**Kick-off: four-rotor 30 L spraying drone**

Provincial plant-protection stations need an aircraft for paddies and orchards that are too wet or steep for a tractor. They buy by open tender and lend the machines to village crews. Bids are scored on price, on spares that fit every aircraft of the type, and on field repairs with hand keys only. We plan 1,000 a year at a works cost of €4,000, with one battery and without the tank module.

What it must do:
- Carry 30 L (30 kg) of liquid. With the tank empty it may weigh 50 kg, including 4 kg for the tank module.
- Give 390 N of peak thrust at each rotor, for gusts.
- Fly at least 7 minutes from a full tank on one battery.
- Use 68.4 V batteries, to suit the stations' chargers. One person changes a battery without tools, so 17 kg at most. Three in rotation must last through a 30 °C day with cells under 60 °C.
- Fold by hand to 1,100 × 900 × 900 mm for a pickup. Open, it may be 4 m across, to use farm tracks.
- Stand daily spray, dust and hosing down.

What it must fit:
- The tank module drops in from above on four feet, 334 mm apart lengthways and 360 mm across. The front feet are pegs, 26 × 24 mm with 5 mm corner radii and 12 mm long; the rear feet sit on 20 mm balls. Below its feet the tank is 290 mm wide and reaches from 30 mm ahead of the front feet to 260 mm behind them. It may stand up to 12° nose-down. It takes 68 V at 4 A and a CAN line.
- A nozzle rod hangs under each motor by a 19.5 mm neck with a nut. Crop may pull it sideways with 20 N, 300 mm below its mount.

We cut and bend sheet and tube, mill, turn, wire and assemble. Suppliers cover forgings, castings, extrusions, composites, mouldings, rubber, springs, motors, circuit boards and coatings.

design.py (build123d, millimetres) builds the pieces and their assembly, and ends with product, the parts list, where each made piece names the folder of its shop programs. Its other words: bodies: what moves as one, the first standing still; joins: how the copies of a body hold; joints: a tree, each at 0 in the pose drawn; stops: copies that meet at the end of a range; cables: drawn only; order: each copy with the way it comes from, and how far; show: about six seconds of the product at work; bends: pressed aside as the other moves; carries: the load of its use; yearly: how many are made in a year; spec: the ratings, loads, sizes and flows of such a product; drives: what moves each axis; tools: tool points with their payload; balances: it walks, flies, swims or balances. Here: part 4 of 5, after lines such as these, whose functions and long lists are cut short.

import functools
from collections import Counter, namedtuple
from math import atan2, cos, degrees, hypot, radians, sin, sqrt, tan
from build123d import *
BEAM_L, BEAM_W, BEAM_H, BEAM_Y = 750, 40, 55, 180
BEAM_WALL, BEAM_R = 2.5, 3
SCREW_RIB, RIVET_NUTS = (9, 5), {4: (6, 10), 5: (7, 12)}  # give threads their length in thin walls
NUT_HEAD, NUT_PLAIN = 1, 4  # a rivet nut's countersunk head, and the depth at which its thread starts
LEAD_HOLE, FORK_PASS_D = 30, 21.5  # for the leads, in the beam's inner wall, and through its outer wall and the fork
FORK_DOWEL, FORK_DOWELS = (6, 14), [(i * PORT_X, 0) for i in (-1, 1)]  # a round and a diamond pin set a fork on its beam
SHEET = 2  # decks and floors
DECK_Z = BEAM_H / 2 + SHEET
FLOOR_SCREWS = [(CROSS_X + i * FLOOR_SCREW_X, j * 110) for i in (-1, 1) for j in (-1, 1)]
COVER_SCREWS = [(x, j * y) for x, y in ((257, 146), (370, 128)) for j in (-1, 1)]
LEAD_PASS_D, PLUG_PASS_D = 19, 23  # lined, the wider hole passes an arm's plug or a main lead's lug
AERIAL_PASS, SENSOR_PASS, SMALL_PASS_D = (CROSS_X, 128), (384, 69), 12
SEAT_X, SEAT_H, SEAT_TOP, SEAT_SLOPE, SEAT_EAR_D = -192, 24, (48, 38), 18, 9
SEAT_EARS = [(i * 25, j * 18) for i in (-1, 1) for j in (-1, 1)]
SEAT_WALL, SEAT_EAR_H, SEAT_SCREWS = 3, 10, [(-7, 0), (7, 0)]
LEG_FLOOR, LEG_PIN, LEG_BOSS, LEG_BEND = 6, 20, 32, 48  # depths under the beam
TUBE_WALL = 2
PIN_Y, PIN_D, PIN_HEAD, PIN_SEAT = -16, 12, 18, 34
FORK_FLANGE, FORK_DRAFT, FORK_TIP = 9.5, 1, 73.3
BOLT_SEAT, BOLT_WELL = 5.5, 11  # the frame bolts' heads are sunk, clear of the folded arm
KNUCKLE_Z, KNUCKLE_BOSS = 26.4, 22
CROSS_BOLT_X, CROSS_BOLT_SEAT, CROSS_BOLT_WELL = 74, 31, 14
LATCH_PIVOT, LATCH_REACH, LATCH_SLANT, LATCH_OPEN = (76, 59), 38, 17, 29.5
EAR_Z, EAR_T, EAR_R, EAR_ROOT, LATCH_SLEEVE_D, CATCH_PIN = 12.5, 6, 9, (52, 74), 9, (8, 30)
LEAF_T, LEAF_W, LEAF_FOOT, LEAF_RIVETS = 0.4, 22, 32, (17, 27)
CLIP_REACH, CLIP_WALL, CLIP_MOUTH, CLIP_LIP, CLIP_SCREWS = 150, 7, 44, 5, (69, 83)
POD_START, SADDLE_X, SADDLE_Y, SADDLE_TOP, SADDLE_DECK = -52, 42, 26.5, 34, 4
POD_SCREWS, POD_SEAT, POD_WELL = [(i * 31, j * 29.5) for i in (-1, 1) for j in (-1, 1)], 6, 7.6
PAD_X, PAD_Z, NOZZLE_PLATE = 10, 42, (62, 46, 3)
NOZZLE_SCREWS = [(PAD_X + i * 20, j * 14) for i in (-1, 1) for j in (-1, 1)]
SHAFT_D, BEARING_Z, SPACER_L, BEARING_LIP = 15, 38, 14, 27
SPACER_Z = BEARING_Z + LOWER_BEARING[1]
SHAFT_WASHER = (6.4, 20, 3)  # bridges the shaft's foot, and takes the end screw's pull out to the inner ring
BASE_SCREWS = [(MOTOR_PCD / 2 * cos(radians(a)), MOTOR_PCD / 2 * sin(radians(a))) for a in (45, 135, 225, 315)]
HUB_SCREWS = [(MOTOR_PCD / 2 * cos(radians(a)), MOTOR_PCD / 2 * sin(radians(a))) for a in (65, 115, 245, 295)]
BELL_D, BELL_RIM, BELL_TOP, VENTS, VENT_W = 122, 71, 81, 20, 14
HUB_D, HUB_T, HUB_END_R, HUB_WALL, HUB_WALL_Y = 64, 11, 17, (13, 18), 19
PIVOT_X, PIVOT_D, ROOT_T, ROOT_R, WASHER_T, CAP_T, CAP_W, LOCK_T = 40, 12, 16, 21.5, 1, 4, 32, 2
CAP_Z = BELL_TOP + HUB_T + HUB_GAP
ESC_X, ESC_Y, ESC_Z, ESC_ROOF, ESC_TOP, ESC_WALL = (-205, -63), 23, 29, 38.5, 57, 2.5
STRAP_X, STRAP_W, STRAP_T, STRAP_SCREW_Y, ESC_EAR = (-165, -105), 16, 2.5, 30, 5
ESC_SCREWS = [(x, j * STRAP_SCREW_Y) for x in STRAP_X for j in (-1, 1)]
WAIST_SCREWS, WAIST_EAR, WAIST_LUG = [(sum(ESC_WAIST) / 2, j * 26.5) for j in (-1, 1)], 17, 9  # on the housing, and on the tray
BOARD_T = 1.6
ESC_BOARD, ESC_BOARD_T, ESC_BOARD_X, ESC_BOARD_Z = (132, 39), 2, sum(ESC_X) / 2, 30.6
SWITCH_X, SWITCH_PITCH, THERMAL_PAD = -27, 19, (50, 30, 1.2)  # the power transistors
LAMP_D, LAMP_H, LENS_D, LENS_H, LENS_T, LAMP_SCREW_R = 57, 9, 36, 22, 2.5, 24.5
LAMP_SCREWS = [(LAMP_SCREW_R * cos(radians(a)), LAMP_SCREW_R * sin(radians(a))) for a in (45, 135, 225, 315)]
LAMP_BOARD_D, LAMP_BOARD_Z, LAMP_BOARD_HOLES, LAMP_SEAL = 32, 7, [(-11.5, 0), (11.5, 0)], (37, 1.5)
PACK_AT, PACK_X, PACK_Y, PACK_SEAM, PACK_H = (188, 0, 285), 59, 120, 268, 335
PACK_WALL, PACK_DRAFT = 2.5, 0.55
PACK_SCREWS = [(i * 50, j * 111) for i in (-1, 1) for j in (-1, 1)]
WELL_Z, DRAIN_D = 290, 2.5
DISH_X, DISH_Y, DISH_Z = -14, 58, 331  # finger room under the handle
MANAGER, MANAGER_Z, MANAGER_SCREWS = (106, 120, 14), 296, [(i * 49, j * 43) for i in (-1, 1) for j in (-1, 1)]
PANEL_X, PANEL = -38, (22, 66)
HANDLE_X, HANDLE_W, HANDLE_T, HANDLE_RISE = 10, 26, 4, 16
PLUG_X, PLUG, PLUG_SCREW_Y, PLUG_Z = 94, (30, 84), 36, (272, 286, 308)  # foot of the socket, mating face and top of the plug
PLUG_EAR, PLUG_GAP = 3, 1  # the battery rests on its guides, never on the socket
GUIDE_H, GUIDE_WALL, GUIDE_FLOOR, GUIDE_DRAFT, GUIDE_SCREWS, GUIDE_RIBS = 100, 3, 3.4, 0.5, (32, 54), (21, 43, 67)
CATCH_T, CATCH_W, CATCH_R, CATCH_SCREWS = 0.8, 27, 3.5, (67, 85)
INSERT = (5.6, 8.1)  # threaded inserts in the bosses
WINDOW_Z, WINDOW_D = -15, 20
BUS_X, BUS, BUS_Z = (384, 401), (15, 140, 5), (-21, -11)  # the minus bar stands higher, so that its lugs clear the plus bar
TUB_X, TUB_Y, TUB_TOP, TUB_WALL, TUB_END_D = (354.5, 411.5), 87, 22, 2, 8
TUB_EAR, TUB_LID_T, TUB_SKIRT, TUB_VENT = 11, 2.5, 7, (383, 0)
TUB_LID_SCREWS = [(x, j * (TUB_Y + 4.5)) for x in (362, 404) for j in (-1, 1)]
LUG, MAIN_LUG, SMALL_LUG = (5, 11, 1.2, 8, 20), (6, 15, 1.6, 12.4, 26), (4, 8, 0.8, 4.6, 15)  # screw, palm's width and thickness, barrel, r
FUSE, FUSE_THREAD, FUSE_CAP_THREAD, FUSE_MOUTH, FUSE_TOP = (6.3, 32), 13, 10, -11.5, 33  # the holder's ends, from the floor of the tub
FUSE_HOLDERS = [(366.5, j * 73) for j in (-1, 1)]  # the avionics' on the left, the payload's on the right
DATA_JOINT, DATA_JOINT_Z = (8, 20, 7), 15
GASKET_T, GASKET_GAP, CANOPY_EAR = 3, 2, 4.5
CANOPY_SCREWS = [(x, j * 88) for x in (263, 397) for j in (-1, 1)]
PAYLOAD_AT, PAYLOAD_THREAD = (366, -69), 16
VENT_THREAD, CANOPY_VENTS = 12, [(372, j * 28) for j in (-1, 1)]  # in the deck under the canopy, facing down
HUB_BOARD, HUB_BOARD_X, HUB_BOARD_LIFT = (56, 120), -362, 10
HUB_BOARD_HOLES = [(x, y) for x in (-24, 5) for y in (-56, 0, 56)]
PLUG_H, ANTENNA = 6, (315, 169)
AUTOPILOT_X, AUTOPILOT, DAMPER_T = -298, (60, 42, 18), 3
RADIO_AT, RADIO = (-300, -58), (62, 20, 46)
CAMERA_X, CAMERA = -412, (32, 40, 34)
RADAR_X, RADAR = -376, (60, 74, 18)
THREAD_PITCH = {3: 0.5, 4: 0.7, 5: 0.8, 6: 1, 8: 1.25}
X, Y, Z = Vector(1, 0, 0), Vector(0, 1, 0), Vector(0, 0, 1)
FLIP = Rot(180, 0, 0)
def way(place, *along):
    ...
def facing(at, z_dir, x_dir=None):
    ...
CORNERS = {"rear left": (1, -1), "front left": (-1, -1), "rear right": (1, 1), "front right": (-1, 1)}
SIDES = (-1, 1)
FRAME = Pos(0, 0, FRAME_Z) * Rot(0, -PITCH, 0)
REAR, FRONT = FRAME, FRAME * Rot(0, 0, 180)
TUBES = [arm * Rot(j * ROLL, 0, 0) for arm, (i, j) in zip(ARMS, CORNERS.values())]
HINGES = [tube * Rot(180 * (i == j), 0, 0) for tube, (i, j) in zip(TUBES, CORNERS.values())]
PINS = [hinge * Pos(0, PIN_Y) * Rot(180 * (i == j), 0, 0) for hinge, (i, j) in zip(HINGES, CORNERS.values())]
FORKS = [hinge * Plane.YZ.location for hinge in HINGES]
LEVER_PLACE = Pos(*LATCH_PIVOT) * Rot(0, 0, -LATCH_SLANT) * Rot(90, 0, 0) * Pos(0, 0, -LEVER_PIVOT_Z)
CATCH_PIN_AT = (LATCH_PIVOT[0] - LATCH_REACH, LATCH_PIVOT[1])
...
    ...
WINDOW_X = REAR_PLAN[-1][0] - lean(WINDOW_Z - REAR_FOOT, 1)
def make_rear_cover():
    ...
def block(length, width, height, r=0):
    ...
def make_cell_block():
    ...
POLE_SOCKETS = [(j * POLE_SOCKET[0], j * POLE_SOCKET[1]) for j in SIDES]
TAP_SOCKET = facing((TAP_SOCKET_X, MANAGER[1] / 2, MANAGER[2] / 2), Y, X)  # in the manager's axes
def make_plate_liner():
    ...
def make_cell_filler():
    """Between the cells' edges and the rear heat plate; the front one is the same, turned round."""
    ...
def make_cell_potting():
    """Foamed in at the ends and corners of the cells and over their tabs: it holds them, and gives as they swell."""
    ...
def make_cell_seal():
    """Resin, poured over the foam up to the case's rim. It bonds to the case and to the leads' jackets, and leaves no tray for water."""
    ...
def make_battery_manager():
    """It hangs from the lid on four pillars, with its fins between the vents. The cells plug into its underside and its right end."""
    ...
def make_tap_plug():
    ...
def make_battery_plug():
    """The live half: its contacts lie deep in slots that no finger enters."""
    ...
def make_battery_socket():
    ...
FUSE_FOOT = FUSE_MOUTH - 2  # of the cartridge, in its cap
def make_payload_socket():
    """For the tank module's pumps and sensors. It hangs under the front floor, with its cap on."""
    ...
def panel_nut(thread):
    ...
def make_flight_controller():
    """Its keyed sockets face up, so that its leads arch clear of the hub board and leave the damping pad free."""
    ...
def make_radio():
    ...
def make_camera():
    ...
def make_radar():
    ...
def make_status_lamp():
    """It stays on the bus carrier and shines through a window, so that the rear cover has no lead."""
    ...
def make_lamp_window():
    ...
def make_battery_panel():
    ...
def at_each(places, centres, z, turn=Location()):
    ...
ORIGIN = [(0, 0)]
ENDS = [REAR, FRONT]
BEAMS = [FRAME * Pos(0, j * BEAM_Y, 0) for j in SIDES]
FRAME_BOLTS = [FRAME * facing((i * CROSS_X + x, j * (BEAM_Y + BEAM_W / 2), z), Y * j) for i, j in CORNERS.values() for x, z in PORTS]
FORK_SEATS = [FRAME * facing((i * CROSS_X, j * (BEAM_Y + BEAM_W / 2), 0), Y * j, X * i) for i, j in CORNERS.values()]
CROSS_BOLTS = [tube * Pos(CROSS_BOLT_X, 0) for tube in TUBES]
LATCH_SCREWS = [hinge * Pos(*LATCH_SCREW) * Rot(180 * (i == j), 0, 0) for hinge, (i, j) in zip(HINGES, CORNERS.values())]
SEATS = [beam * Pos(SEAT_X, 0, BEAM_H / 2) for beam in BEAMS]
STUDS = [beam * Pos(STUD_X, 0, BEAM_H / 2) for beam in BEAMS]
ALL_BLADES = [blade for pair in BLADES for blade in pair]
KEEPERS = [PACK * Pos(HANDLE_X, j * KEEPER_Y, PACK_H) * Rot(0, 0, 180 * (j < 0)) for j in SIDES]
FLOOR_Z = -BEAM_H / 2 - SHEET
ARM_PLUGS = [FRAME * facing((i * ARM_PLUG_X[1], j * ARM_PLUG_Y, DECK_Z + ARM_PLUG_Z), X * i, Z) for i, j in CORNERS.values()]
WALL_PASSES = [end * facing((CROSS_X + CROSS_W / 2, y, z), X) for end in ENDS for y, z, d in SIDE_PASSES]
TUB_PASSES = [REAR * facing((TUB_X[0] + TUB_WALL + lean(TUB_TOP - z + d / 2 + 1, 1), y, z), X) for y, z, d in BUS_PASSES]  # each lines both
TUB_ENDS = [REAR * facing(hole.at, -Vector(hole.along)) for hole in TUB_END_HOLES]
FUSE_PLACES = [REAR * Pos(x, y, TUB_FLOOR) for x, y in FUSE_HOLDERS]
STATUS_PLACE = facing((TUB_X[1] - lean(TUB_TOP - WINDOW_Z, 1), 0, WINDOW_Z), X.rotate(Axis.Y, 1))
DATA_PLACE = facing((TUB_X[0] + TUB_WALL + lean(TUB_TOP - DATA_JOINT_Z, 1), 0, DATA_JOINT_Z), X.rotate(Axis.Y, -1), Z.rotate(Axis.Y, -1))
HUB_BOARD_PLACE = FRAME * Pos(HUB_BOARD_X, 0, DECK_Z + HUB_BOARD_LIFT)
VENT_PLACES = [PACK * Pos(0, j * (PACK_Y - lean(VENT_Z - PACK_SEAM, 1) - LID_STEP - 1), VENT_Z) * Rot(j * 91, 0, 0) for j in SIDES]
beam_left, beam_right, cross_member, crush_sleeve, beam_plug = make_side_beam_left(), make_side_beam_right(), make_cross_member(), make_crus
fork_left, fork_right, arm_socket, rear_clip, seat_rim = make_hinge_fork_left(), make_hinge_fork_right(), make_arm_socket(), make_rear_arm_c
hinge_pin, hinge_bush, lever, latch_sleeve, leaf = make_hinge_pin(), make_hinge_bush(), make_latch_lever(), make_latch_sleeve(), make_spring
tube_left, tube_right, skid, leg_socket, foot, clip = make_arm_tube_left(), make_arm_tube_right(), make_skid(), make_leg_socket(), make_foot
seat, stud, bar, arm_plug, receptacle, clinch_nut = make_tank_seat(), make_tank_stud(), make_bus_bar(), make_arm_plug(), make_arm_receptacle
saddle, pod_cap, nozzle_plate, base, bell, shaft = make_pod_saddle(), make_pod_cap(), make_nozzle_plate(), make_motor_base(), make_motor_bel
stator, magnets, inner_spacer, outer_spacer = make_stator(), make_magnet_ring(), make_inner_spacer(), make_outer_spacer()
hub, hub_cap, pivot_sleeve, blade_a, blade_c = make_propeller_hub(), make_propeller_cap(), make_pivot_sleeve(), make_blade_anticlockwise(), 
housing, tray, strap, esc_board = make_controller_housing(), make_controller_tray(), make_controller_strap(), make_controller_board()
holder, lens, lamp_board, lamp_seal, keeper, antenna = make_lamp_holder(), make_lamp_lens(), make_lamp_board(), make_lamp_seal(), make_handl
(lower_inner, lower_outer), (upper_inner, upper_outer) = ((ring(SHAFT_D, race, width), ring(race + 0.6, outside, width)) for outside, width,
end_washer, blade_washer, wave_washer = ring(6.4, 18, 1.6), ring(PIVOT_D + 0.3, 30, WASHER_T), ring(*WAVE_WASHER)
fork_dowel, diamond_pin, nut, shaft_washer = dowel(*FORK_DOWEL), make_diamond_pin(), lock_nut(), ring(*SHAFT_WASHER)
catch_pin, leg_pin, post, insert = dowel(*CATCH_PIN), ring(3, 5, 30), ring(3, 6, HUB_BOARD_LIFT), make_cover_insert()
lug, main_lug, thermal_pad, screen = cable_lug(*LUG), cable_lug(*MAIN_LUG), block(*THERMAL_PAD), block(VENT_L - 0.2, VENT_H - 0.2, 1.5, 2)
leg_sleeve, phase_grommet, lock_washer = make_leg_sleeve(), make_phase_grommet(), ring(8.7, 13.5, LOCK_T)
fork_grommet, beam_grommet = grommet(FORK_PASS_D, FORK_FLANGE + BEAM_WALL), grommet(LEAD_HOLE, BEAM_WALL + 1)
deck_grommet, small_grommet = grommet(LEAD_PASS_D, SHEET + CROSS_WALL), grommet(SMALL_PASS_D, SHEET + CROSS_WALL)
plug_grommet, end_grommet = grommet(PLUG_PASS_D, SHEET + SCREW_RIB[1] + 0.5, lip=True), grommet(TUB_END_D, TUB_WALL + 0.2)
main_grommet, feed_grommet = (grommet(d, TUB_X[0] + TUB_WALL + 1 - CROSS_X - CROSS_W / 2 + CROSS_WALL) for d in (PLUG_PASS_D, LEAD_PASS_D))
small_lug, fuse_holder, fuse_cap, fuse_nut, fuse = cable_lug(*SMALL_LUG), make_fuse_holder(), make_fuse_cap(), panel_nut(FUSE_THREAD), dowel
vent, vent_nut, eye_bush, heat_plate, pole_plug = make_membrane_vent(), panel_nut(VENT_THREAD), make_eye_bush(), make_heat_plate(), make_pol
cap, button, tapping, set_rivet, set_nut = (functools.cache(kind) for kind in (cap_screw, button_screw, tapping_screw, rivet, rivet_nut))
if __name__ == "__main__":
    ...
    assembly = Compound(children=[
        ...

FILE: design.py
        *[bolt * Pos(0, 0, BOLT_SEAT) * cap(6, 60) for bolt in FRAME_BOLTS],  # Frame bolt
        *[BEAMS[j > 0] * facing((i * BEAM_L / 2, 0, 0), X * i, Z) * beam_plug for i, j in CORNERS.values()],  # Beam plug
        *[place * fork_left for place in FORKS[:2]],  # Hinge fork left
        *[place * fork_right for place in FORKS[2:]],  # Hinge fork right
        *[place * fork_dowel for place in at_each(FORK_SEATS, FORK_DOWELS[:1], FORK_FLANGE - FORK_DOWEL[1])],  # Fork dowel
        *[place * diamond_pin for place in at_each(FORK_SEATS, FORK_DOWELS[1:], 0)],  # Diamond pin
        *[place * fork_grommet for place in at_each(FORK_SEATS, ORIGIN, FORK_FLANGE)],  # Fork grommet
        *[place * beam_grommet for place in at_each(FORK_SEATS, ORIGIN, -BEAM_W, FLIP)],  # Beam grommet
        *[place * catch_pin for place in at_each(HINGES, [CATCH_PIN_AT], -CATCH_PIN[1] / 2)],  # Catch pin
        *[place * hinge_pin for place in PINS],  # Hinge pin
        *[place * end_washer for place in at_each(PINS, ORIGIN, PIN_FOOT, FLIP)],  # Hinge washer
        *[place * button(6, 12) for place in at_each(PINS, ORIGIN, PIN_FOOT - 1.6, FLIP)],  # Hinge screw
        REAR * Pos(0, 0, BEAM_H / 2) * make_deck(),  # Deck-1
        FRONT * Pos(0, 0, BEAM_H / 2) * make_front_deck(),  # Front deck-1
        *[place * plug_grommet for place in at_each(ENDS, DECK_PASSES + ARM_PASSES, DECK_Z)],  # Plug grommet
        *[place * deck_grommet for place in at_each(ENDS, FEED_PASSES, DECK_Z)],  # Deck grommet
        *[place * deck_grommet for place in WALL_PASSES],  # Wall grommet
        *[place * small_grommet for end, passes in zip(ENDS, (both_sides([AERIAL_PASS]), CANOPY_PASSES)) for place in at_each([end], passes, DECK_Z)],  # Small grommet
        *[place * receptacle for place in ARM_PLUGS],  # Arm receptacle
        *[place * arm_plug for place in ARM_PLUGS],  # Arm plug
        REAR * Pos(0, 0, FLOOR_Z) * make_rear_floor(),  # Rear floor-1
        FRONT * Pos(0, 0, FLOOR_Z) * make_front_floor(),  # Front floor-1
        *[place * button(4, 8) for place in at_each(ENDS, FLOOR_SCREWS, FLOOR_Z, FLIP)],  # Floor screw
        *[place * leg_socket for place in LEGS],  # Leg socket
        *[place * leg_sleeve for place in at_each(ENDS, LEG_BOLTS, BEAM_WALL - BEAM_H / 2)],  # Leg sleeve
        *[place * cap(5, 65) for place in at_each(ENDS, LEG_BOLTS, DECK_Z)],  # Leg bolt
        *[place * skid for place in HOOPS],  # Skid
        *[place * facing((-15, 0, LEG_PIN), X) * leg_pin for place in LEGS],  # Leg pin
        *[place * foot for place in FEET],  # Foot
        *[place * rear_clip for place in CLIPS[::2]],  # Rear arm clip
        *[place * clip for place in CLIPS[1::2]],  # Arm clip
        *[place * facing((CLIP_BACK + CLIP_FOOT, y, 0), X) * button(4, 16) for place in CLIPS for y in CLIP_SCREWS],  # Clip screw
        *[place * seat for place in SEATS],  # Tank seat
        *[place * button(4, 12) for place in at_each(SEATS, SEAT_SCREWS, SEAT_WALL)],  # Seat screw
        *[place * seat_rim for place in at_each(SEATS, ORIGIN, SEAT_H)],  # Seat rim
        *[place * tapping(2.9, 9.5) for place in at_each(SEATS, SEAT_EARS, SEAT_H + SHEET)],  # Rim screw
        *[place * stud for place in STUDS],  # Tank stud
        *[place * FLIP * set_nut(5) for place in STUDS],  # Stud nut
        *[place * set_nut(4) for place in at_each(SEATS, SEAT_SCREWS, 0, FLIP)],  # Seat nut
        *[place * facing((CLIP_BACK, y, 0), -X) * set_nut(4) for place in CLIPS for y in CLIP_SCREWS],  # Clip nut
        *[place * set_nut(5) for place in at_each(GUIDES, [(0, y) for y in GUIDE_SCREWS], 0, FLIP)],  # Guide nut
        *[place * cap(5, 30) for place in at_each(STUDS, ORIGIN, STUD_SEAT)],  # Stud screw
        GUIDES[0] * make_battery_guide(),  # Battery guide-1
        GUIDES[1] * make_catch_guide(),  # Catch guide-1
        *[place * button(5, 16) for place in at_each(GUIDES, [(0, y) for y in GUIDE_SCREWS], GUIDE_FLOOR)],  # Guide screw
        CATCH_PLACE * make_battery_catch(),  # Battery catch-1
        *[place * tapping(3.5, 13) for place in at_each(GUIDES[1:], [(0, y) for y in CATCH_SCREWS], CATCH_Z + CATCH_T)],  # Catch screw
        CARRIER * make_socket_carrier(),  # Socket carrier-1
        *[place * button(4, 12) for place in at_each([REAR], CARRIER_SCREWS, DECK_Z + CARRIER_EAR)],  # Carrier screw
        CARRIER * make_battery_socket(),  # Battery socket-1
        *[place * tapping(2.9, 9.5) for place in at_each([CARRIER], SOCKET_FEET, PLUG_EAR)],  # Socket foot screw
        REAR * make_bus_carrier(),  # Bus carrier-1
        *[place * tapping(2.9, 9.5) for place in at_each([REAR], BUS_CARRIER_SCREWS, FLOOR_Z, FLIP)],  # Bus carrier screw
        *[REAR * place * bar for place in BARS],  # Bus bar
        *[REAR * place * tapping(2.2, 9.5) for place in at_each(BARS, BUS_SCREWS, BUS[2])],  # Bus bar screw
        *[REAR * place * lug for place in LUGS.values()],  # Cable lug
        *[REAR * place * main_lug for place in MAIN_LUGS],  # Main lug
        *[REAR * place * small_lug for place in SMALL_LUGS.values()],  # Small lug
        *[REAR * place * button(LUG[0], 6) for place in at_each(LUGS.values(), ORIGIN, LUG[2])],  # Terminal screw
        *[REAR * place * button(MAIN_LUG[0], 8) for place in at_each(MAIN_LUGS, ORIGIN, MAIN_LUG[2])],  # Main terminal screw
        *[REAR * place * button(SMALL_LUG[0], 6) for place in at_each(SMALL_LUGS.values(), ORIGIN, SMALL_LUG[2])],  # Small terminal screw
        *[place * main_grommet for place in TUB_PASSES[:2]],  # Main grommet
        *[place * feed_grommet for place in TUB_PASSES[2:]],  # Feed grommet
        *[place * end_grommet for place in TUB_ENDS],  # End grommet
        *[place * fuse_holder for place in FUSE_PLACES],  # Fuse holder
        *[place * fuse_nut for place in at_each([REAR], FUSE_HOLDERS, FLOOR_Z, FLIP)],  # Fuse nut
        FUSE_PLACES[0] * Pos(0, 0, FUSE_FOOT) * fuse,  # Avionics fuse-1
        FUSE_PLACES[1] * Pos(0, 0, FUSE_FOOT) * fuse,  # Payload fuse-1
        *[place * fuse_cap for place in FUSE_PLACES],  # Fuse cap
        REAR * DATA_PLACE * block(*DATA_JOINT, 1),  # Data connector-1
        REAR * make_bus_gasket(),  # Bus gasket-1
        REAR * make_bus_lid(),  # Bus lid-1
        *[place * tapping(2.9, 13) for place in at_each([REAR], TUB_LID_SCREWS, TUB_LID_Z + TUB_LID_T)],  # Bus lid screw
        REAR * Pos(*TUB_VENT, TUB_LID_Z + TUB_LID_T) * vent,  # Bus vent-1
        REAR * Pos(*TUB_VENT, TUB_LID_Z) * FLIP * vent_nut,  # Bus vent nut-1
        *[place * vent for place in at_each([FRONT], CANOPY_VENTS, BEAM_H / 2, FLIP)],  # Canopy vent
        *[place * vent_nut for place in at_each([FRONT], CANOPY_VENTS, DECK_Z)],  # Canopy vent nut
        *[place * post for place in at_each([FRONT], HUB_POSTS, DECK_Z)],  # Board post
        *[place * button(3, 6) for place in at_each([FRONT], HUB_POSTS, BEAM_H / 2, FLIP)],  # Post screw
        HUB_BOARD_PLACE * make_hub_board(),  # Hub board-1
        *[place * button(3, 6) for place in at_each([HUB_BOARD_PLACE], HUB_BOARD_HOLES, BOARD_T)],  # Hub board screw
        FRAME * Pos(AUTOPILOT_X, 0, DECK_Z) * block(AUTOPILOT[0] - 2, AUTOPILOT[1] - 8, DAMPER_T, 3),  # Damping pad-1
        FRAME * Pos(AUTOPILOT_X, 0, DECK_Z + DAMPER_T) * make_flight_controller(),  # Flight controller-1
        FRAME * Pos(*RADIO_AT, DECK_Z) * make_radio(),  # Radio-1
        FRONT * Pos(0, 0, DECK_Z) * make_canopy_gasket(),  # Canopy gasket-1
        FRONT * Pos(0, 0, DECK_Z + GASKET_GAP) * make_canopy(),  # Canopy-1
        *[place * clinch_nut for place in at_each([FRONT], CANOPY_SCREWS, BEAM_H / 2)],  # Canopy nut
        *[place * button(3, 10) for place in at_each([FRONT], CANOPY_SCREWS, DECK_Z + CANOPY_EAR)],  # Canopy screw
        FRONT * Pos(*PAYLOAD_AT, FLOOR_Z) * make_payload_socket(),  # Payload socket-1
        FRONT * Pos(*PAYLOAD_AT, -BEAM_H / 2) * panel_nut(PAYLOAD_THREAD),  # Payload nut-1
        FRONT * Pos(-CAMERA_X, 0, -BEAM_H / 2) * make_camera(),  # Camera-1
        *[place * button(3, 8) for place in at_each([FRONT], CAMERA_SCREWS, FLOOR_Z, FLIP)],  # Camera screw
        FRONT * Pos(-RADAR_X, 0, FLOOR_Z) * make_radar(),  # Terrain radar-1
        *[place * button(3, 8) for place in at_each([FRONT], RADAR_SCREWS, -BEAM_H / 2)],  # Radar screw
        *[place * antenna for place in at_each([FRAME], both_sides([ANTENNA]), DECK_Z)],  # Satellite antenna

        FRAME * STATUS_PLACE * make_status_lamp(),  # Status lamp-1
        FRAME * facing((WINDOW_X, 0, WINDOW_Z), X.rotate(Axis.Y, -1)) * make_lamp_window(),  # Lamp window-1
        FRAME * make_front_cover(),  # Front cover-1
        FRAME * make_rear_cover(),  # Rear cover-1
        *[place * insert for place in at_each(ENDS, COVER_SCREWS, DECK_Z)],  # Cover insert
        *[place * button(4, 10) for place in at_each(ENDS, COVER_SCREWS, BEAM_H / 2, FLIP)],  # Cover screw

        *[place * tube_left for place in TUBES[:2]],  # Arm tube left
        *[place * tube_right for place in TUBES[2:]],  # Arm tube right
        *[place * arm_socket for place in HINGES],  # Arm socket
        *[place * Pos(0, PIN_Y) * turn * Pos(0, 0, KNUCKLE_Z) * hinge_bush for place in HINGES for turn in (Location(), FLIP)],  # Hinge bush
        *[place * cap(5, 70) for place in at_each(CROSS_BOLTS, ORIGIN, CROSS_BOLT_SEAT)],  # Cross bolt
        *[place * nut for place in at_each(CROSS_BOLTS, ORIGIN, -CROSS_BOLT_SEAT, FLIP)],  # Cross bolt nut
        *[place * latch_sleeve for place in at_each(HINGES, [LATCH_PIVOT], -EAR_Z)],  # Latch sleeve
        *[place * button(5, 45) for place in at_each(LATCH_SCREWS, ORIGIN, EAR_Z + EAR_T)],  # Latch screw
        *[place * nut for place in at_each(LATCH_SCREWS, ORIGIN, -EAR_Z - EAR_T, FLIP)],  # Latch nut
        *[place * LEVER_PLACE * lever for place in HINGES],  # Latch lever
        *[place * LEAF_PLACE * leaf for place in HINGES],  # Safety catch
        *[place * set_rivet(3, TUBE_WALL + LEAF_T) for place in at_each([h * LEAF_PLACE for h in HINGES], [(x, 0) for x in LEAF_RIVETS], LEAF_T)],  # Catch rivet
        *[place * saddle for place in PODS],  # Pod saddle
        *[place * FLIP * pod_cap for place in PODS],  # Pod cap
        *[place * cap(4, 12) for place in at_each(PODS, POD_SCREWS, -POD_SEAT, FLIP)],  # Pod screw
        *[place * facing(hole.at, -Vector(hole.along)) * set_rivet(4, 5.7) for place in PODS for hole in POD_RIVET_HOLES],  # Pod rivet
        *[place * nozzle_plate for place in at_each(PODS, ORIGIN, -PAD_Z, FLIP)],  # Nozzle plate
        *[place * button(4, 10) for place in at_each(PODS, NOZZLE_SCREWS, -PAD_Z - NOZZLE_PLATE[2], FLIP)],  # Nozzle plate screw
        *[place * base for place in PODS],  # Motor base
        *[place * button(4, 12) for place in at_each(PODS, BASE_SCREWS, SADDLE_TOP - SADDLE_DECK, FLIP)],  # Motor screw
        *[place * stator for place in PODS],  # Stator
        *[place * lower_outer for place in at_each(PODS, ORIGIN, BEARING_Z)],  # Lower bearing outer ring
        *[place * upper_outer for place in at_each(PODS, ORIGIN, SPACER_Z + SPACER_L)],  # Bearing outer ring
        *[place * outer_spacer for place in at_each(PODS, ORIGIN, SPACER_Z)],  # Outer spacer
        *[place * tray for place in PODS],  # Controller tray
        *[place * housing for place in PODS],  # Controller housing
        *[place * Plane.YZ.offset(GROMMET_X).location * phase_grommet for place in PODS],  # Phase grommet
        *[place * esc_board for place in at_each(PODS, [(ESC_BOARD_X, 0)], ESC_BOARD_Z)],  # Controller board
        *[place * tapping(2.2, 6.5) for place in at_each(PODS, ESC_POSTS, ESC_BOARD_Z + ESC_BOARD_T)],  # Controller board screw
        *[place * thermal_pad for place in at_each(PODS, [(ESC_BOARD_X + SWITCH_X, 0)], ESC_ROOF - ESC_WALL, FLIP)],  # Thermal pad
        *[place * strap for place in at_each(PODS, [(x, 0) for x in STRAP_X], STRAP_TOP, FLIP)],  # Controller strap
        *[place * tapping(2.9, 19) for place in at_each(PODS, ESC_SCREWS, ESC_Z + ESC_EAR)],  # Controller screw
        *[place * tapping(2.9, 25) for place in at_each(PODS, WAIST_SCREWS, ESC_Z + WAIST_EAR)],  # Waist screw
        *[place * holder for place in LAMPS],  # Lamp holder
        *[place * lamp_board for place in at_each(LAMPS, ORIGIN, LAMP_BOARD_Z)],  # Lamp board
        *[place * tapping(2.2, 6.5) for place in at_each(LAMPS, LAMP_BOARD_HOLES, LAMP_BOARD_Z + BOARD_T)],  # Lamp board screw
        *[place * lamp_seal for place in at_each(LAMPS, ORIGIN, LAMP_H - LAMP_GROOVE / 2)],  # Lamp seal
        *[place * lens for place in at_each(LAMPS, ORIGIN, LAMP_H)],  # Lamp lens
        *[place * tapping(2.2, 9.5) for place in at_each(LAMPS, LAMP_SCREWS, LAMP_H + LENS_T)],  # Lens screw

        *[place * bell for place in ROTORS],  # Motor bell
        *[place * magnets for place in ROTORS],  # Magnet ring
        *[place * shaft for place in ROTORS],  # Motor shaft
        *[place * lower_inner for place in at_each(ROTORS, ORIGIN, BEARING_Z)],  # Lower bearing inner ring
        *[place * upper_inner for place in at_each(ROTORS, ORIGIN, SPACER_Z + SPACER_L)],  # Bearing inner ring
        *[place * inner_spacer for place in at_each(ROTORS, ORIGIN, SPACER_Z)],  # Inner spacer
        *[place * shaft_washer for place in at_each(ROTORS, ORIGIN, BEARING_Z, FLIP)],  # Shaft washer
        *[place * button(6, 12) for place in at_each(ROTORS, ORIGIN, BEARING_Z - SHAFT_WASHER[2], FLIP)],  # Shaft screw
        *[place * hub for place in at_each(ROTORS, ORIGIN, BELL_TOP)],  # Propeller hub
        *[place * cap(4, 20) for place in at_each(ROTORS, HUB_SCREWS, BELL_TOP + HUB_T)],  # Hub screw
        *[place * pivot_sleeve for place in at_each(ROTORS, PIVOTS, BELL_TOP + HUB_T)],  # Pivot sleeve
        *[place * Pos(0, 0, z) * blade_washer for place in ALL_BLADES for z in (-ROOT_T / 2 - WASHER_T, ROOT_T / 2)],  # Blade washer
        *[place * wave_washer for place in at_each(ALL_BLADES, ORIGIN, ROOT_T / 2 + WASHER_T)],  # Blade spring
        *[place * hub_cap for place in at_each(ROTORS, ORIGIN, CAP_Z)],  # Propeller cap
        *[place * lock_washer for place in at_each(ROTORS, PIVOTS, CAP_Z + CAP_T)],  # Blade lock washer
        *[place * button(8, 35) for place in at_each(ROTORS, PIVOTS, CAP_Z + CAP_T + LOCK_T)],  # Blade screw
        *[place * blade_a for k in ANTICLOCKWISE for place in BLADES[k]],  # Blade anticlockwise
        *[place * blade_c for k in CLOCKWISE for place in BLADES[k]],  # Blade clockwise
        *[place * eye_bush for place in ALL_BLADES],  # Eye bush

        PACK * make_battery_case(),  # Battery case-1
        PACK * Pos(0, 0, PACK_WALL) * make_cell_block(),  # Cell block-1
        *[PACK * place * heat_plate for place in HEAT_SEATS],  # Heat plate
        *[PACK * place * make_plate_liner() for place in HEAT_SEATS],  # Plate liner
        *[PACK * Rot(0, 0, turn) * make_cell_filler() for turn in (0, 180)],  # Cell filler
        PACK * make_cell_potting(),  # Cell potting-1
        PACK * make_cell_seal(),  # Cell seal-1
        PACK * Pos(0, 0, MANAGER_Z) * make_battery_manager(),  # Battery manager-1
        *[PACK * Pos(x, y, MANAGER_Z) * Rot(0, 0, 180 * (y < 0)) * pole_plug for x, y in POLE_SOCKETS],  # Pole plug
        PACK * Pos(0, 0, MANAGER_Z) * TAP_SOCKET * make_tap_plug(),  # Tap plug-1
        *[place * button(3, 8) for place in at_each([PACK], MANAGER_SCREWS, DISH_Z)],  # Manager screw
        PACK * make_battery_lid(),  # Battery lid-1
        *[place * tapping(2.9, 32) for place in at_each([PACK], PACK_SCREWS, WELL_Z)],  # Lid screw
        PACK * Pos(PLUG_X, 0, 0) * make_battery_plug(),  # Battery plug-1
        *[place * tapping(2.9, 9.5) for place in at_each([PACK], PLUG_SCREWS, PLUG_Z[2] - PLUG_EAR, FLIP)],  # Plug screw
        PACK * Pos(PANEL_X, 0, PACK_H) * make_battery_panel(),  # Battery panel-1
        *[place * screen for place in VENT_PLACES],  # Vent screen
        PACK * facing((HANDLE_X, 0, PACK_H), X, Y) * make_battery_handle(),  # Battery handle-1
        *[place * keeper for place in KEEPERS],  # Handle keeper
        *[place * tapping(2.9, 13) for place in at_each([PACK], KEEPER_SCREWS, PACK_H - PACK_WALL, FLIP)],  # Keeper screw
    ])


# ---------------------------------------------------------------- Product

def made(name, material, finish, **more):
    return {name: {"folder": name.lower().replace(" ", "_"), "material": material, "finish": finish, **more}}


def bought(name, what, finish="stainless steel", **more):
    return {name: {"bought": what, "finish": finish, **more}}


def tapped(d, holes, z0, z1):
    return [{"male": False, "d": d, "pitch": THREAD_PITCH[d], "from": [x, y, z0], "to": [x, y, z1]} for x, y in holes]


def fine_thread(male, d, z0, z1):
    return [{"male": male, "d": d, "pitch": 1, "from": [0, 0, z0], "to": [0, 0, z1]}]


ANODISED, COATED, BLACK, RED, GREY = "#242526 anodised aluminium", "#17181a paint", "#1b1c1e plastic", "#e23a22 plastic", "#b4b6ba plastic"
BRIGHT = ("Blade screw", "Rim screw", "Clip screw", "Controller screw", "Cross bolt", "Latch screw", "Hinge screw", "Terminal screw", "Catch rivet", "Lens screw", "Pod rivet", "Waist screw", "Manager screw", "Main terminal screw", "Small terminal screw", "Cross bolt nut", "Latch nut", "Blade spring")  # the others are blackened
BEAM_NUTS = {"Stud nut": (5, 1), "Seat nut": (4, 2), "Clip nut": (4, 4), "Guide nut": (5, 2)}  # thread, and count in each beam
PIECES = {}  # screws in metal threads go in with medium thread locker
for entry in [
    *(made(name, "aluminium 6061-T6", ANODISED) for name in ("Side beam left", "Side beam right", "Tank stud")),
    made("Cross member", "aluminium 6063-T6", ANODISED),
    made("Skid", "aluminium 6061-T6", "#4a453f anodised aluminium"),
    *(made(name, "aluminium 6061-T6", "aluminium") for name in ("Crush sleeve", "Leg sleeve", "Inner spacer", "Outer spacer")),
    *(made(name, "aluminium 5052-H32", ANODISED) for name in ("Deck", "Front deck", "Rear floor", "Front floor", "Nozzle plate", "Seat rim")),
    *(made(name, "aluminium 7075-T6", ANODISED) for name in ("Propeller hub", "Propeller cap")),
    *(made(name, "aluminium A380", COATED) for name in ("Hinge fork left", "Hinge fork right", "Arm socket", "Leg socket", "Pod saddle", "Pod cap", "Motor base", "Motor bell", "Controller housing")),
    *(made(name, "stainless steel 303", "stainless steel") for name in ("Latch sleeve", "Pivot sleeve")),
    *(made(name, "stainless steel 420", "stainless steel") for name in ("Hinge pin", "Latch lever", "Motor shaft")),
    made("Safety catch", "stainless spring steel 301", "stainless steel", folder="spring_catch", flexible=True),
    made("Battery catch", "stainless spring steel 301", "stainless steel", flexible=True),
    made("Bus bar", "copper", "tin"),
    *(made(name, "PA6-CF30", BLACK) for name in ("Blade anticlockwise", "Blade clockwise")),
    *(made(name, "PA6-GF30", BLACK) for name in ("Tank seat", "Battery guide", "Catch guide", "Controller strap", "Lamp holder")),
    *(made(name, "PA6-GF30 V0", BLACK) for name in ("Controller tray", "Socket carrier", "Bus carrier")),
    *(made(name, "TPU", BLACK, hardness="Shore 70 D") for name in ("Arm clip", "Rear arm clip")),
    made("Battery handle", "TPU", BLACK, hardness="Shore 95 A"),
    made("Canopy", "PC-ABS V0", BLACK),
    *(made(name, "rubber EPDM", "black rubber") for name in ("Foot", "Phase grommet")),
    made("Lamp lens", "PC", "clear"),
    *(made(name, "ASA", RED) for name in ("Front cover", "Rear cover")),
    *(made(name, "PC-ABS V0", GREY) for name in ("Battery case", "Battery lid", "Handle keeper")),
    *(made(name, "FR4", "green") for name in ("Controller board", "Hub board")),
    made("Lamp board", "FR4", "#d8c878 plastic"),
    made("Eye bush", "brass C360", "brass"),
    made("Heat plate", "aluminium 6063-T6", "#b4b6ba anodised aluminium"),
    made("Bus lid", "PA6-GF30 V0", BLACK),
    *(bought(name, what, "stainless steel" if name in BRIGHT else "blackened steel", material="stainless steel 304") for name, what in {
        "Leg bolt": "ISO4762 M5x65", "Cross bolt": "ISO4762 M5x70", "Cross bolt nut": "ISO7040 M5", "Latch nut": "ISO7040 M5", "Hub screw": "ISO4762 M4x20",
        "Pod screw": "ISO4762 M4x12", "Stud screw": "ISO4762 M5x30", "Hinge screw": "ISO7380 M6x12", "Shaft screw": "ISO7380 M6x12", "Blade screw": "ISO7380 M8x35",
        "Latch screw": "ISO7380 M5x45", "Guide screw": "ISO7380 M5x16", "Terminal screw": "ISO7380 M5x6", "Main terminal screw": "ISO7380 M6x8", "Floor screw": "ISO7380 M4x8", "Clip screw": "ISO7380 M4x16",
        "Carrier screw": "ISO7380 M4x12", "Nozzle plate screw": "ISO7380 M4x10", "Motor screw": "ISO7380 M4x12", "Seat screw": "ISO7380 M4x12", "Rim screw": "TAPPING 2.9x9.5", "Post screw": "ISO7380 M3x6",
        "Hub board screw": "ISO7380 M3x6", "Camera screw": "ISO7380 M3x8", "Radar screw": "ISO7380 M3x8", "Manager screw": "ISO7380 M3x8", "Canopy screw": "ISO7380 M3x10", "Cover screw": "ISO7380 M4x10",
        "Controller screw": "TAPPING 2.9x19", "Waist screw": "TAPPING 2.9x25", "Catch screw": "TAPPING 3.5x13", "Bus lid screw": "TAPPING 2.9x13", "Small terminal screw": "ISO7380 M4x6",
        "Plug screw": "TAPPING 2.9x9.5", "Socket foot screw": "TAPPING 2.9x9.5", "Bus carrier screw": "TAPPING 2.9x9.5", "Bus bar screw": "TAPPING 2.2x9.5", "Lid screw": "TAPPING 2.9x32",
        "Keeper screw": "TAPPING 2.9x13", "Controller board screw": "TAPPING 2.2x6.5", "Lamp board screw": "TAPPING 2.2x6.5", "Lens screw": "TAPPING 2.2x9.5",
        "Fork dowel": "ISO2338 6x14", "Blade spring": "DIN137 M12",
        "Catch rivet": "RIVET 3x2.4", "Pod rivet": "RIVET 4x5.7"}.items()),  # the rivets are blind ones; the tapping screws have six-lobe sockets
    bought("Frame bolt", "ISO4762 M6x60", "blackened steel", material="alloy steel 42CrMo4"),  # class 10.9 with black zinc flake, drawn up to 9 kN
    *(bought(name, "BEARING 6002") for name in ("Bearing inner ring", "Bearing outer ring")),
    *(bought(name, "BEARING 6202") for name in ("Lower bearing inner ring", "Lower bearing outer ring")),
    bought("Hinge washer", "DIN 9021 large washer M6", material="stainless steel 304"),
    bought("Shaft washer", "extra-thick plain washer M6, 6.4 x 20 x 3", material="stainless steel 304"),
    bought("Catch pin", "ISO 8742 centre-grooved pin 8 x 30, hardened", material="stainless steel 420"),
    bought("Diamond pin", "diamond locating pin, nose 6, shank 8", "blackened steel", material="stainless steel 304"),
    bought("Blade lock washer", "wedge-locking washer pair M8, 8.7 x 13.5 x 2", material="stainless steel 316"),
    bought("Leg pin", "ISO 8752 spring pin 5 x 30", material="stainless steel 304"),
    bought("Hinge bush", "flanged bronze bush 12 x 16 x 16.5", "bronze", material="sintered bronze"),
    bought("Blade washer", "acetal thrust washer 12 x 30 x 1", BLACK, material="acetal (POM)"),
    bought("Lamp seal", "ORING 37x1.5", "black rubber"),
    bought("Beam plug", "ribbed tube plug 55 x 40", BLACK, material="HDPE"),
    *(bought(name, "carbon fibre tube 50 x 46 x 738", "#2a2a29 plastic", material="carbon fibre", grams=335) for name in ("Arm tube left", "Arm tube right")),
    *(bought(name, "frameless outrunner motor 111 x 24, 36 slots 42 poles, 60 rpm/V, 68 V, 10.5 N m rated, 26 N m peak, with a thermistor in its winding", finish, grams=grams)
      for name, finish, grams in (("Stator", "copper", 920), ("Magnet ring", COATED, 330))),
    bought("Thermal pad", "thermal gap filler 3 W/mK", "grey rubber", material="silicone"),  # reaches down to the board; only the layer over the transistors is drawn
    bought("Cell block", "block of 18 lithium polymer pouch cells in series, 68.4 V 30 Ah, 600 A for 10 s, with cell taps and thermistors", "aluminium", grams=11700),
    bought("Cell potting", "closed-cell polyurethane potting foam V0, 0.2 g/cm3", "grey rubber", material="foam", grams=190),
    bought("Plate liner", "self-adhesive PET insulating film 0.2, 8 kV", "black plastic", material="PET"),
    bought("Cell filler", "liquid thermal gap filler 1.5 W/mK, insulating, 1.6 g/cm3", "grey rubber", material="silicone", grams=150),
    bought("Cell seal", "polyurethane potting resin V0", "black rubber", grams=300),
    bought("Battery manager", "potted battery management module 18S 300 A, 600 A for 10 s, IP67, with fuse, protection, switch, interlock, precharge, balancing, thermistors and CAN, and sealed sockets for the cells", "aluminium", grams=420,
           threads=tapped(3, MANAGER_SCREWS, DISH_Z - PACK_WALL - MANAGER_Z, DISH_Z - PACK_WALL - MANAGER_Z - 8)),
    bought("Pole plug", "touch-proof angled push-on plug IP67 for 35 mm2, 100 V 200 A, 600 A for 10 s", BLACK, grams=35),
    bought("Tap plug", "keyed push-on plug IP67, 24 poles, 100 V", BLACK, grams=5),
    bought("Battery panel", "membrane panel with power button and charge lamps", BLACK, grams=5),
    bought("Battery plug", "touch-proof battery plug with eight contacts and three data contacts, 100 V 300 A, 600 A for 10 s", BLACK, grams=140),
    bought("Battery socket", "battery socket with eight blades and three data pins that float 1 mm, 100 V 300 A, 600 A for 10 s, with two 35 mm2 tails and a data tail potted in", BLACK, grams=200),
    bought("Arm plug", "keyed round plug IP67, 2 x 6 mm2 and 4 signal contacts, 100 V 60 A, 150 A for 10 s", BLACK, grams=18, threads=[{"male": True, "d": 14, "pitch": 1, "from": [0, 0, 0], "to": [0, 0, 10]}]),
    bought("Arm receptacle", "keyed round receptacle IP67 on a self-adhesive foot, 2 x 6 mm2 and 4 signal contacts, 100 V 60 A, 150 A for 10 s", BLACK, grams=20,
           threads=[{"male": False, "d": 14, "pitch": 1, "from": [0, 0, 0], "to": [0, 0, 11]}]),
    bought("Payload socket", "keyed panel socket M16 IP67 with cap, 5 push-in crimp contacts, 100 V 10 A", BLACK, grams=15, threads=[{"male": True, "d": PAYLOAD_THREAD, "pitch": 1, "from": [0, 0, 0], "to": [0, 0, 10]}]),
    bought("Payload nut", "panel nut M16 x 1", material="stainless steel 304", threads=[{"male": False, "d": PAYLOAD_THREAD, "pitch": 1, "from": [0, 0, 0], "to": [0, 0, 4]}]),
    bought("Canopy gasket", "self-adhesive closed-cell EPDM foam strip 5 x 3", "black rubber", material="foam"),
    bought("Bus gasket", "self-adhesive closed-cell EPDM foam strip 4 x 3", "black rubber", material="foam"),
    *(bought(name, "membrane vent M12 x 1 with O-ring, IP67, 4 L/min at 70 mbar", BLACK, grams=2, threads=fine_thread(True, VENT_THREAD, 0, -7)) for name in ("Canopy vent", "Bus vent")),
    *(bought(name, "panel nut M12 x 1", material="stainless steel 304", threads=fine_thread(False, VENT_THREAD, 0, 4)) for name in ("Canopy vent nut", "Bus vent nut")),
    bought("Fuse holder", "panel fuse holder IP67 for 6.3 x 32 cartridges, 250 V 16 A", BLACK, grams=12,
           threads=fine_thread(True, FUSE_THREAD, 0, FUSE_MOUTH) + fine_thread(False, FUSE_CAP_THREAD, FUSE_MOUTH, FUSE_MOUTH + 8)),
    bought("Fuse cap", "screw cap of a fuse holder, with O-ring", BLACK, grams=3, threads=fine_thread(True, FUSE_CAP_THREAD, FUSE_MOUTH, FUSE_MOUTH + 7)),
    bought("Fuse nut", "panel nut M13 x 1", material="stainless steel 304", threads=fine_thread(False, FUSE_THREAD, 0, 4)),
    *(bought(f"{name} fuse", f"ceramic cartridge fuse 6.3 x 32, {amperes} A, 125 V DC, breaks 10 kA", "white plastic", grams=3) for name, amperes in (("Avionics", 3), ("Payload", 8))),
    bought("Data connector", "latched wire-to-wire plug and socket on a self-adhesive foot, 3 poles, 50 V 1 A", "white plastic", grams=2),
    bought("Canopy nut", "self-clinching nut M3", material="stainless steel 304", threads=tapped(3, ORIGIN, -2, 1.4)),
    bought("Vent screen", "filter foam 78 x 11", BLACK, material="foam"),
    bought("Cable lug", "ring terminal M5 6 mm2", "tin", material="copper"),
    bought("Small lug", "ring terminal M4 1.5 mm2", "tin", material="copper"),
    bought("Main lug", "DIN 46234 ring terminal M6 35 mm2", "tin", material="copper"),
    bought("Board post", "threaded spacer M3 x 10", "brass", material="brass C360", threads=tapped(3, ORIGIN, 0, HUB_BOARD_LIFT)),
    *(bought(name, f"countersunk rivet nut M{d}", material="stainless steel 304", threads=tapped(d, ORIGIN, NUT_PLAIN, RIVET_NUTS[d][1])) for name, (d, count) in BEAM_NUTS.items()),
    *(bought(f"{name} grommet", f"cable grommet for a hole of {d}", "black rubber", material="rubber EPDM")  # those into canopy and bus carrier are filled with silicone round their leads
      for name, d in (("Fork", FORK_PASS_D), ("Beam", LEAD_HOLE), ("Deck", LEAD_PASS_D), ("Wall", LEAD_PASS_D), ("Small", SMALL_PASS_D), ("Main", PLUG_PASS_D), ("Feed", LEAD_PASS_D), ("End", TUB_END_D))),
    bought("Plug grommet", f"cable grommet with a retaining lip for a hole of {PLUG_PASS_D}", "black rubber", material="rubber EPDM"),
    bought("Cover insert", "knurled heat-set insert M4", "brass", material="brass C360", threads=tapped(4, ORIGIN, 0, INSERT[1])),
    bought("Damping pad", "self-adhesive damping foam 3 mm", "grey rubber", material="foam"),
    bought("Flight controller", "agricultural flight controller 5 V 3 W, with top-entry sockets, four telemetry inputs and two CAN ports", ANODISED, grams=90),
    bought("Radio", "control and video radio 12 V 6 W", BLACK, grams=75),
    bought("Camera", "FPV camera 12 V 2 W, IP67", BLACK, grams=60, threads=tapped(3, [(0, y) for x, y in CAMERA_SCREWS], 0, 8)),
    bought("Terrain radar", "terrain radar 24 GHz 12 V 2 W, IP67", BLACK, grams=95, threads=tapped(3, [(x + RADAR_X, y) for x, y in RADAR_SCREWS], 0, -8)),
    bought("Satellite antenna", "GNSS receiver with helix antenna on a stem, 5 V, IP67", BLACK, grams=30),
    bought("Status lamp", "self-adhesive status LED module 5 V 0.5 W, IP67", "#9a9c9c plastic", grams=5),
    bought("Lamp window", "flanged diffuser lens 20", "#9a9c9c plastic", material="PC"),
]:
    PIECES.update(entry)

# Copies are numbered corner by corner; these pieces have more than one at each.
AT_A_CORNER = {**dict.fromkeys(("Hinge bush", "Catch rivet", "Pod rivet", "Controller strap", "Waist screw", "Lamp board screw", "Pivot sleeve", "Blade spring", "Blade lock washer",
                                "Blade screw", "Eye bush", "Leg bolt", "Clip screw"), 2),
               **dict.fromkeys(("Crush sleeve", "Frame bolt", "Pod screw", "Nozzle plate screw", "Motor screw", "Controller board screw", "Controller screw", "Lens screw", "Hub screw", "Blade washer"), 4)}
ARM_PIECES = ("Arm tube", "Arm socket", "Hinge bush", "Cross bolt", "Cross bolt nut", "Latch sleeve", "Latch screw", "Latch nut", "Safety catch", "Catch rivet", "Pod saddle", "Pod cap",
              "Pod screw", "Pod rivet", "Nozzle plate", "Nozzle plate screw", "Motor base", "Motor screw", "Stator", "Bearing outer ring", "Lower bearing outer ring", "Outer spacer", "Controller tray",
              "Controller housing", "Phase grommet", "Controller board", "Controller board screw", "Thermal pad", "Controller strap", "Controller screw", "Waist screw", "Lamp holder", "Lamp board",
              "Lamp board screw", "Lamp seal", "Lamp lens", "Lens screw")
ROTOR_PIECES = ("Motor bell", "Magnet ring", "Motor shaft", "Bearing inner ring", "Lower bearing inner ring", "Inner spacer", "Shaft washer", "Shaft screw", "Propeller hub", "Hub screw", "Pivot sleeve",
                "Blade washer", "Blade spring", "Propeller cap", "Blade lock washer", "Blade screw")
BATTERY_PIECES = {"Battery case": 1, "Cell block": 1, "Cell potting": 1, "Battery manager": 1, "Manager screw": 4, "Battery lid": 1, "Lid screw": 4, "Battery plug": 1, "Plug screw": 2, "Battery panel": 1,
                  "Vent screen": 2, "Battery handle": 1, "Handle keeper": 2, "Keeper screw": 4, "Heat plate": 2, "Plate liner": 2, "Cell filler": 2, "Cell seal": 1, "Pole plug": 2, "Tap plug": 1}


def numbered(piece, count, first=0):
    return [f"{piece}-{first + n + 1}" for n in range(count)]


def at_corner(k, piece):
    if piece in ("Arm tube", "Hinge fork"):
        return numbered(f"{piece} {'left' if k < 2 else 'right'}", 1, k % 2)
    if piece == "Arm clip":
        return numbered(("Rear arm clip", piece)[k % 2], 1, k // 2)
    if piece == "Blade":
        hand, corners = ("anticlockwise", ANTICLOCKWISE) if k in ANTICLOCKWISE else ("clockwise", CLOCKWISE)
        return numbered(f"Blade {hand}", 2, 2 * corners.index(k))
    count = AT_A_CORNER.get(piece, 1)
    return numbered(piece, count, count * k)


def xyz(vector):
    return [round(c, 4) for c in vector]


def put(copies, place=None, along=(0, 0, 1), travel=40):
    """A step of the assembly: the copies come in from the way that is given in the place's axes."""
    step = {"put": [copies] if isinstance(copies, str) else copies}
    return step if place is None else {**step, "from": xyz(way(place, *along).normalized()), "travel": travel}


def group(name, steps, *way_in):
    return [{"group": name, "steps": steps}, put("@" + name, *way_in)]


def hinge_joint(name, on, moves, place, sense=1, **more):
    return {"name": name, "type": "hinge", "on": on, "moves": moves, "at": xyz(place.position), "axis": xyz(way(place, 0, 0, sense)), **more}


DOWN, OUT, ACROSS = (0, 0, -1), (1, 0, 0), (0, 1, 0)
BEAM_COPIES, DECK_COPIES, GUIDE_COPIES = ("Side beam left-1", "Side beam right-1"), ("Deck-1", "Front deck-1"), ("Battery guide-1", "Catch guide-1")


def motor_steps(k):
    c, pod, name = functools.partial(at_corner, k), PODS[k], list(CORNERS)[k]
    lower, upper = c("Lower bearing outer ring") + c("Lower bearing inner ring"), c("Bearing outer ring") + c("Bearing inner ring")
    return [
        put(c("Motor base")), put(upper, pod, DOWN), put(c("Outer spacer") + c("Inner spacer"), pod, DOWN), put(lower, pod, DOWN), put(c("Stator"), pod),
        *group(name + " bell", [put(c("Motor bell")), put(c("Motor shaft"), pod, Z, 50), put(c("Magnet ring"), pod, DOWN)], pod, Z, 50),
        put(c("Shaft washer"), pod, DOWN), put(c("Shaft screw"), pod, DOWN), put(c("Pod saddle"), pod, DOWN), put(c("Motor screw"), pod, DOWN)]


def arm_steps(k):
    """The leads of the plug, the lamp and the motor are soldered to the controller's board while it lies open; the housing goes on last."""
    c, hinge, pod, lamp, name = functools.partial(at_corner, k), HINGES[k], PODS[k], LAMPS[k], list(CORNERS)[k]
    return [
        put(c("Arm socket")), put(c("Hinge bush")[0], hinge), put(c("Hinge bush")[1], hinge, DOWN), put(c("Arm tube"), hinge, OUT, 110),
        put(c("Cross bolt"), TUBES[k], Z, 80), put(c("Cross bolt nut"), TUBES[k], DOWN), put(c("Safety catch"), hinge, ACROSS), put(c("Catch rivet"), hinge, ACROSS),
        *group(name + " motor", motor_steps(k), pod), put(c("Pod cap"), pod, DOWN), put(c("Pod screw"), pod, DOWN),
        *(put(copy, pod, -Vector(hole.along)) for copy, hole in zip(c("Pod rivet"), POD_RIVET_HOLES)), put(c("Nozzle plate"), pod, DOWN), put(c("Nozzle plate screw"), pod, DOWN),
        *(put(c(piece), lamp) for piece in ("Lamp holder", "Lamp board", "Lamp board screw", "Lamp seal", "Lamp lens", "Lens screw")),
        *group(name + " controller", [put(c("Controller tray")), put(c("Controller board"), pod), put(c("Controller board screw"), pod)], pod), put(c("Phase grommet"), pod),
        *group(name + " controller housing", [put(c("Controller housing")), put(c("Thermal pad"), pod, DOWN)], pod),
        put(c("Controller strap"), pod, DOWN, 60), put(c("Controller screw") + c("Waist screw"), pod)]


def hinge_steps(k):
    c, hinge, pin, name = functools.partial(at_corner, k), HINGES[k], PINS[k], list(CORNERS)[k]
    pivot = hinge * Pos(*LATCH_PIVOT)
    lever = group(name + " lever", [put(c("Latch lever")), put(c("Latch sleeve"), hinge)], hinge, (1, 0.6, 0), 80)
    lever[1]["turn"] = {"at": xyz(pivot.position), "axis": xyz(way(pivot, 0, 0, 1)), "angle": LATCH_OPEN}
    return [
        *group(name + " arm", arm_steps(k), hinge, OUT, 100), put(c("Hinge pin"), pin, Z, 90), put(c("Hinge washer"), pin, DOWN), put(c("Hinge screw"), pin, DOWN),
        *lever, put(c("Latch screw"), pin, Z, 50), put(c("Latch nut"), pin, DOWN), put(c("Arm plug"), ARM_PLUGS[k], DOWN, 12)]


def propeller_steps(k):
    c, rotor = functools.partial(at_corner, k), ROTORS[k]
    washers = c("Blade washer")
    blades = [step for blade, bush in zip(c("Blade"), c("Eye bush")) for step in group(blade + " with its bush", [put(bush), put(blade, rotor)], rotor)]
    return [*(put(copies, rotor) for copies in (c("Propeller hub"), c("Hub screw"), c("Pivot sleeve"), washers[::2])), *blades,
            *(put(copies, rotor) for copies in (washers[1::2], c("Blade spring"), c("Propeller cap"), c("Blade lock washer"), c("Blade screw")))]

def side_steps(n):
    """The skid, the tank's seats and the battery's guide of one side."""
    hoop, beam, corners, name = HOOPS[n], BEAMS[n], (2 * n, 2 * n + 1), ("left", "right")[n]
    skid = [put(f"Skid-{n + 1}"), *({"put": [foot], "along": f"Skid-{n + 1}"} for foot in numbered("Foot", 2, 2 * n)), put(numbered("Leg socket", 2, 2 * n), hoop),
            *(put(at_corner(k, "Leg pin"), hoop, X * (-1) ** k) for k in corners)]
    return [
        *group(name + " skid", skid, beam, DOWN), put(numbered("Leg bolt", 2, 2 * n) + numbered("Leg bolt", 2, 6 - 2 * n), beam, Z, 80),
        *(put(at_corner(k, piece), CLIPS[k], OUT) for k in corners for piece in ("Arm clip", "Clip screw")),
        put([f"Tank seat-{n + 1}", f"Tank stud-{n + 1}"], beam), put(numbered("Seat screw", 2, 2 * n) + [f"Stud screw-{n + 1}"], beam),
        put(f"Seat rim-{n + 1}", beam), put(numbered("Rim screw", 4, 4 * n), beam),
        put(GUIDE_COPIES[n], GUIDES[n]), put(numbered("Guide screw", 2, 2 * n), GUIDES[n], Z, 90)]


def fork_steps(k):
    c, outward = functools.partial(at_corner, k), FRAME_BOLTS[4 * k]
    fork = [put(c("Hinge fork")), put(c("Catch pin"), HINGES[k]), put(c("Fork dowel") + c("Diamond pin"), outward, DOWN)]
    return [put(c("Crush sleeve"), outward, Z, 50), *group(list(CORNERS)[k] + " fork", fork, outward), put(c("Frame bolt"), outward, Z, 120), put(c("Fork grommet"), outward, Z, 16),
            put(c("Beam plug"), FRAME, X * (-1) ** k)]


def heat_plate_steps(n):
    seat, name = HEAT_SEATS[n], ("rear heat plate", "front heat plate")[n]
    return [{"group": name, "steps": [put(f"Heat plate-{n + 1}"), put(f"Plate liner-{n + 1}", seat, DOWN)]}, {"put": ["@" + name], "path": [xyz(way(seat, 0, 0, -20)), [0, 0, 280]]}]


def poured(copy):
    return {"put": [copy], "in_place": "poured"}


# The bus carrier goes up with the rear floor before any lead is on it. Then the 6 and 1.5 mm2 leads are threaded out through its grommets and their lugs screwed down; the receptacles are crimped on last.
# The battery socket's tails go down through the deck and into the carrier with their lugs on, and come out the same way when the socket is worn.
# Each arm comes with its own leads and plug. These are drawn through the fork and up to the deck, and there the arm is plugged in.
# The cells are plugged into the manager while the lid is held open; their leads have slack for a lift of 120.
BUS_STEPS = [
    put("Rear floor-1"), put("Bus carrier-1", FRAME), put(numbered("Bus carrier screw", 3), FRAME, DOWN), put(numbered("Fuse holder", 2), FRAME, Z, 70), put(numbered("Fuse nut", 2), FRAME, DOWN),
    put(["Avionics fuse-1", "Payload fuse-1"], FRAME, DOWN), put(numbered("Fuse cap", 2), FRAME, DOWN), put(numbered("Bus bar", 2), FRAME, Z, 60), put(numbered("Bus bar screw", 4), FRAME, Z, 60),
    *(put(numbered("End grommet", 2, 2 * n), FRAME, Y * j) for n, j in enumerate(SIDES)), put("Status lamp-1", FRAME, OUT)]
WIRING_STEPS = [
    {"put": numbered("Main grommet", 2) + numbered("Feed grommet", 2), "path": [xyz(way(FRAME, 10, 0, 0)), xyz(way(FRAME, 0, 0, 60))]},
    *(put(numbered(first, 4, 4 * n) + numbered(second, 2, 2 * n), FRAME, Z, 60) for n in (0, 1) for first, second in (("Cable lug", "Small lug"), ("Terminal screw", "Small terminal screw"))),
    put("Socket carrier-1", FRAME), put(numbered("Carrier screw", 2), FRAME), put("Battery socket-1", PACK), put(numbered("Socket foot screw", 2), PACK),
    put([*numbered("Main lug", 2), "Data connector-1"], FRAME, Z, 60), put(numbered("Main terminal screw", 2), FRAME, Z, 60),
    *group("bus lid", [put("Bus lid-1"), put("Bus vent-1", FRAME), put(["Bus vent nut-1", "Bus gasket-1"], FRAME, DOWN)], FRAME), put(numbered("Bus lid screw", 4), FRAME)]
ORDER = [
    put(BEAM_COPIES[0]), put(numbered("Beam grommet", 2), FRAME, ACROSS), put(numbered("Cross member", 2), FRAME, ACROSS),
    *group("right beam", [put(BEAM_COPIES[1]), put(numbered("Beam grommet", 2, 2), FRAME, -Y)], FRAME, ACROSS),
    *(step for k in range(4) for step in fork_steps(k)), put(numbered("Leg sleeve", 8) + numbered("Stud nut", 2) + numbered("Seat nut", 4), FRAME, Z, 70),
    *(put(numbered(name, count, count * n), FRAME, Y * j * out) for n, j in enumerate(SIDES) for name, count, out in (("Clip nut", 4, 1), ("Guide nut", 2, -1))), put("Deck-1", FRAME),
    *group("front deck", [put("Front deck-1"), put(numbered("Canopy nut", 4), FRAME, DOWN), put(numbered("Board post", 6), FRAME), put(numbered("Post screw", 6), FRAME, DOWN),
                          put(numbered("Canopy vent", 2), FRAME, DOWN), put(numbered("Canopy vent nut", 2), FRAME)], FRAME),
    *side_steps(0), *side_steps(1), put("Battery catch-1", GUIDES[1]), put(numbered("Catch screw", 2), GUIDES[1]),
    put(numbered("Plug grommet", 8) + numbered("Deck grommet", 4) + numbered("Small grommet", 5), FRAME), put(numbered("Wall grommet", 2), REAR, OUT), put(numbered("Wall grommet", 2, 2), FRONT, OUT),
    *group("bus bars", BUS_STEPS, FRAME, DOWN, 60),
    *group("sensors", [put("Front floor-1"), put("Camera-1", FRAME), put(numbered("Camera screw", 2), FRAME, DOWN), put(["Terrain radar-1", "Payload socket-1"], FRAME, DOWN),
                       put([*numbered("Radar screw", 2), "Payload nut-1"], FRAME)], FRAME, DOWN),
    put(numbered("Floor screw", 8), FRAME, DOWN), *WIRING_STEPS,
    put(["Hub board-1", "Damping pad-1", "Radio-1", "Canopy gasket-1", *numbered("Satellite antenna", 2), *numbered("Arm receptacle", 4)], FRAME),
    put(["Flight controller-1", *numbered("Hub board screw", 6)], FRAME), put("Canopy-1", FRAME, Z, 70), put(numbered("Canopy screw", 4), FRAME),
    *(step for k in range(4) for step in hinge_steps(k)),
    *group("front cover", [put("Front cover-1"), put(numbered("Cover insert", 4, 4), FRAME, DOWN, 80)], FRAME, Z, 150),
    *group("rear cover", [put("Rear cover-1"), put(numbered("Cover insert", 4), FRAME, DOWN, 80), put("Lamp window-1", FRAME, -X)], FRAME, Z, 170), put(numbered("Cover screw", 8), FRAME, DOWN, 80),
    *(step for k in range(4) for step in propeller_steps(k)),
    *group("battery", [
        put("Battery case-1"), *heat_plate_steps(0), *heat_plate_steps(1),
        put("Cell block-1", PACK, Z, 280), *(poured(copy) for copy in (*numbered("Cell filler", 2), "Cell potting-1", "Cell seal-1")),
        *group("battery lid", [put("Battery lid-1"), put("Battery plug-1", PACK, DOWN, 60), put(numbered("Plug screw", 2), PACK, DOWN, 60), put("Vent screen-1", PACK, -Y), put("Vent screen-2", PACK, Y),
                               put(["Battery panel-1", "Battery handle-1"], PACK), put(numbered("Handle keeper", 2), PACK), put(numbered("Keeper screw", 4), PACK, DOWN, 80),
                               put("Battery manager-1", PACK, DOWN, 70), put(numbered("Manager screw", 4), PACK), put(numbered("Pole plug", 2), PACK, DOWN),
                               {"put": ["Tap plug-1"], "path": [[0, 12, 0], [0, 0, -50]]}], PACK),
        put(numbered("Lid screw", 4), PACK, Z, 90)], PACK, Z, 340)]

BODIES = {"frame": [], "battery": [copy for piece, count in BATTERY_PIECES.items() for copy in numbered(piece, count)]}
JOINTS = [{"name": "battery lift", "type": "slide", "on": "frame", "moves": "battery", "at": xyz(PACK.position), "axis": [0, 0, 1], "range": [0, PACK_H], "comes_out": True,
           "holds_by": ["Battery catch-1", "Battery case-1"]}]
STOPS = [{"joint": "battery lift", "at": 0, "between": ["Battery case-1", "Battery guide-1"]}]
BENDS = [["Battery catch-1", "Battery case-1"], ["Battery catch-1", "Battery lid-1"]]
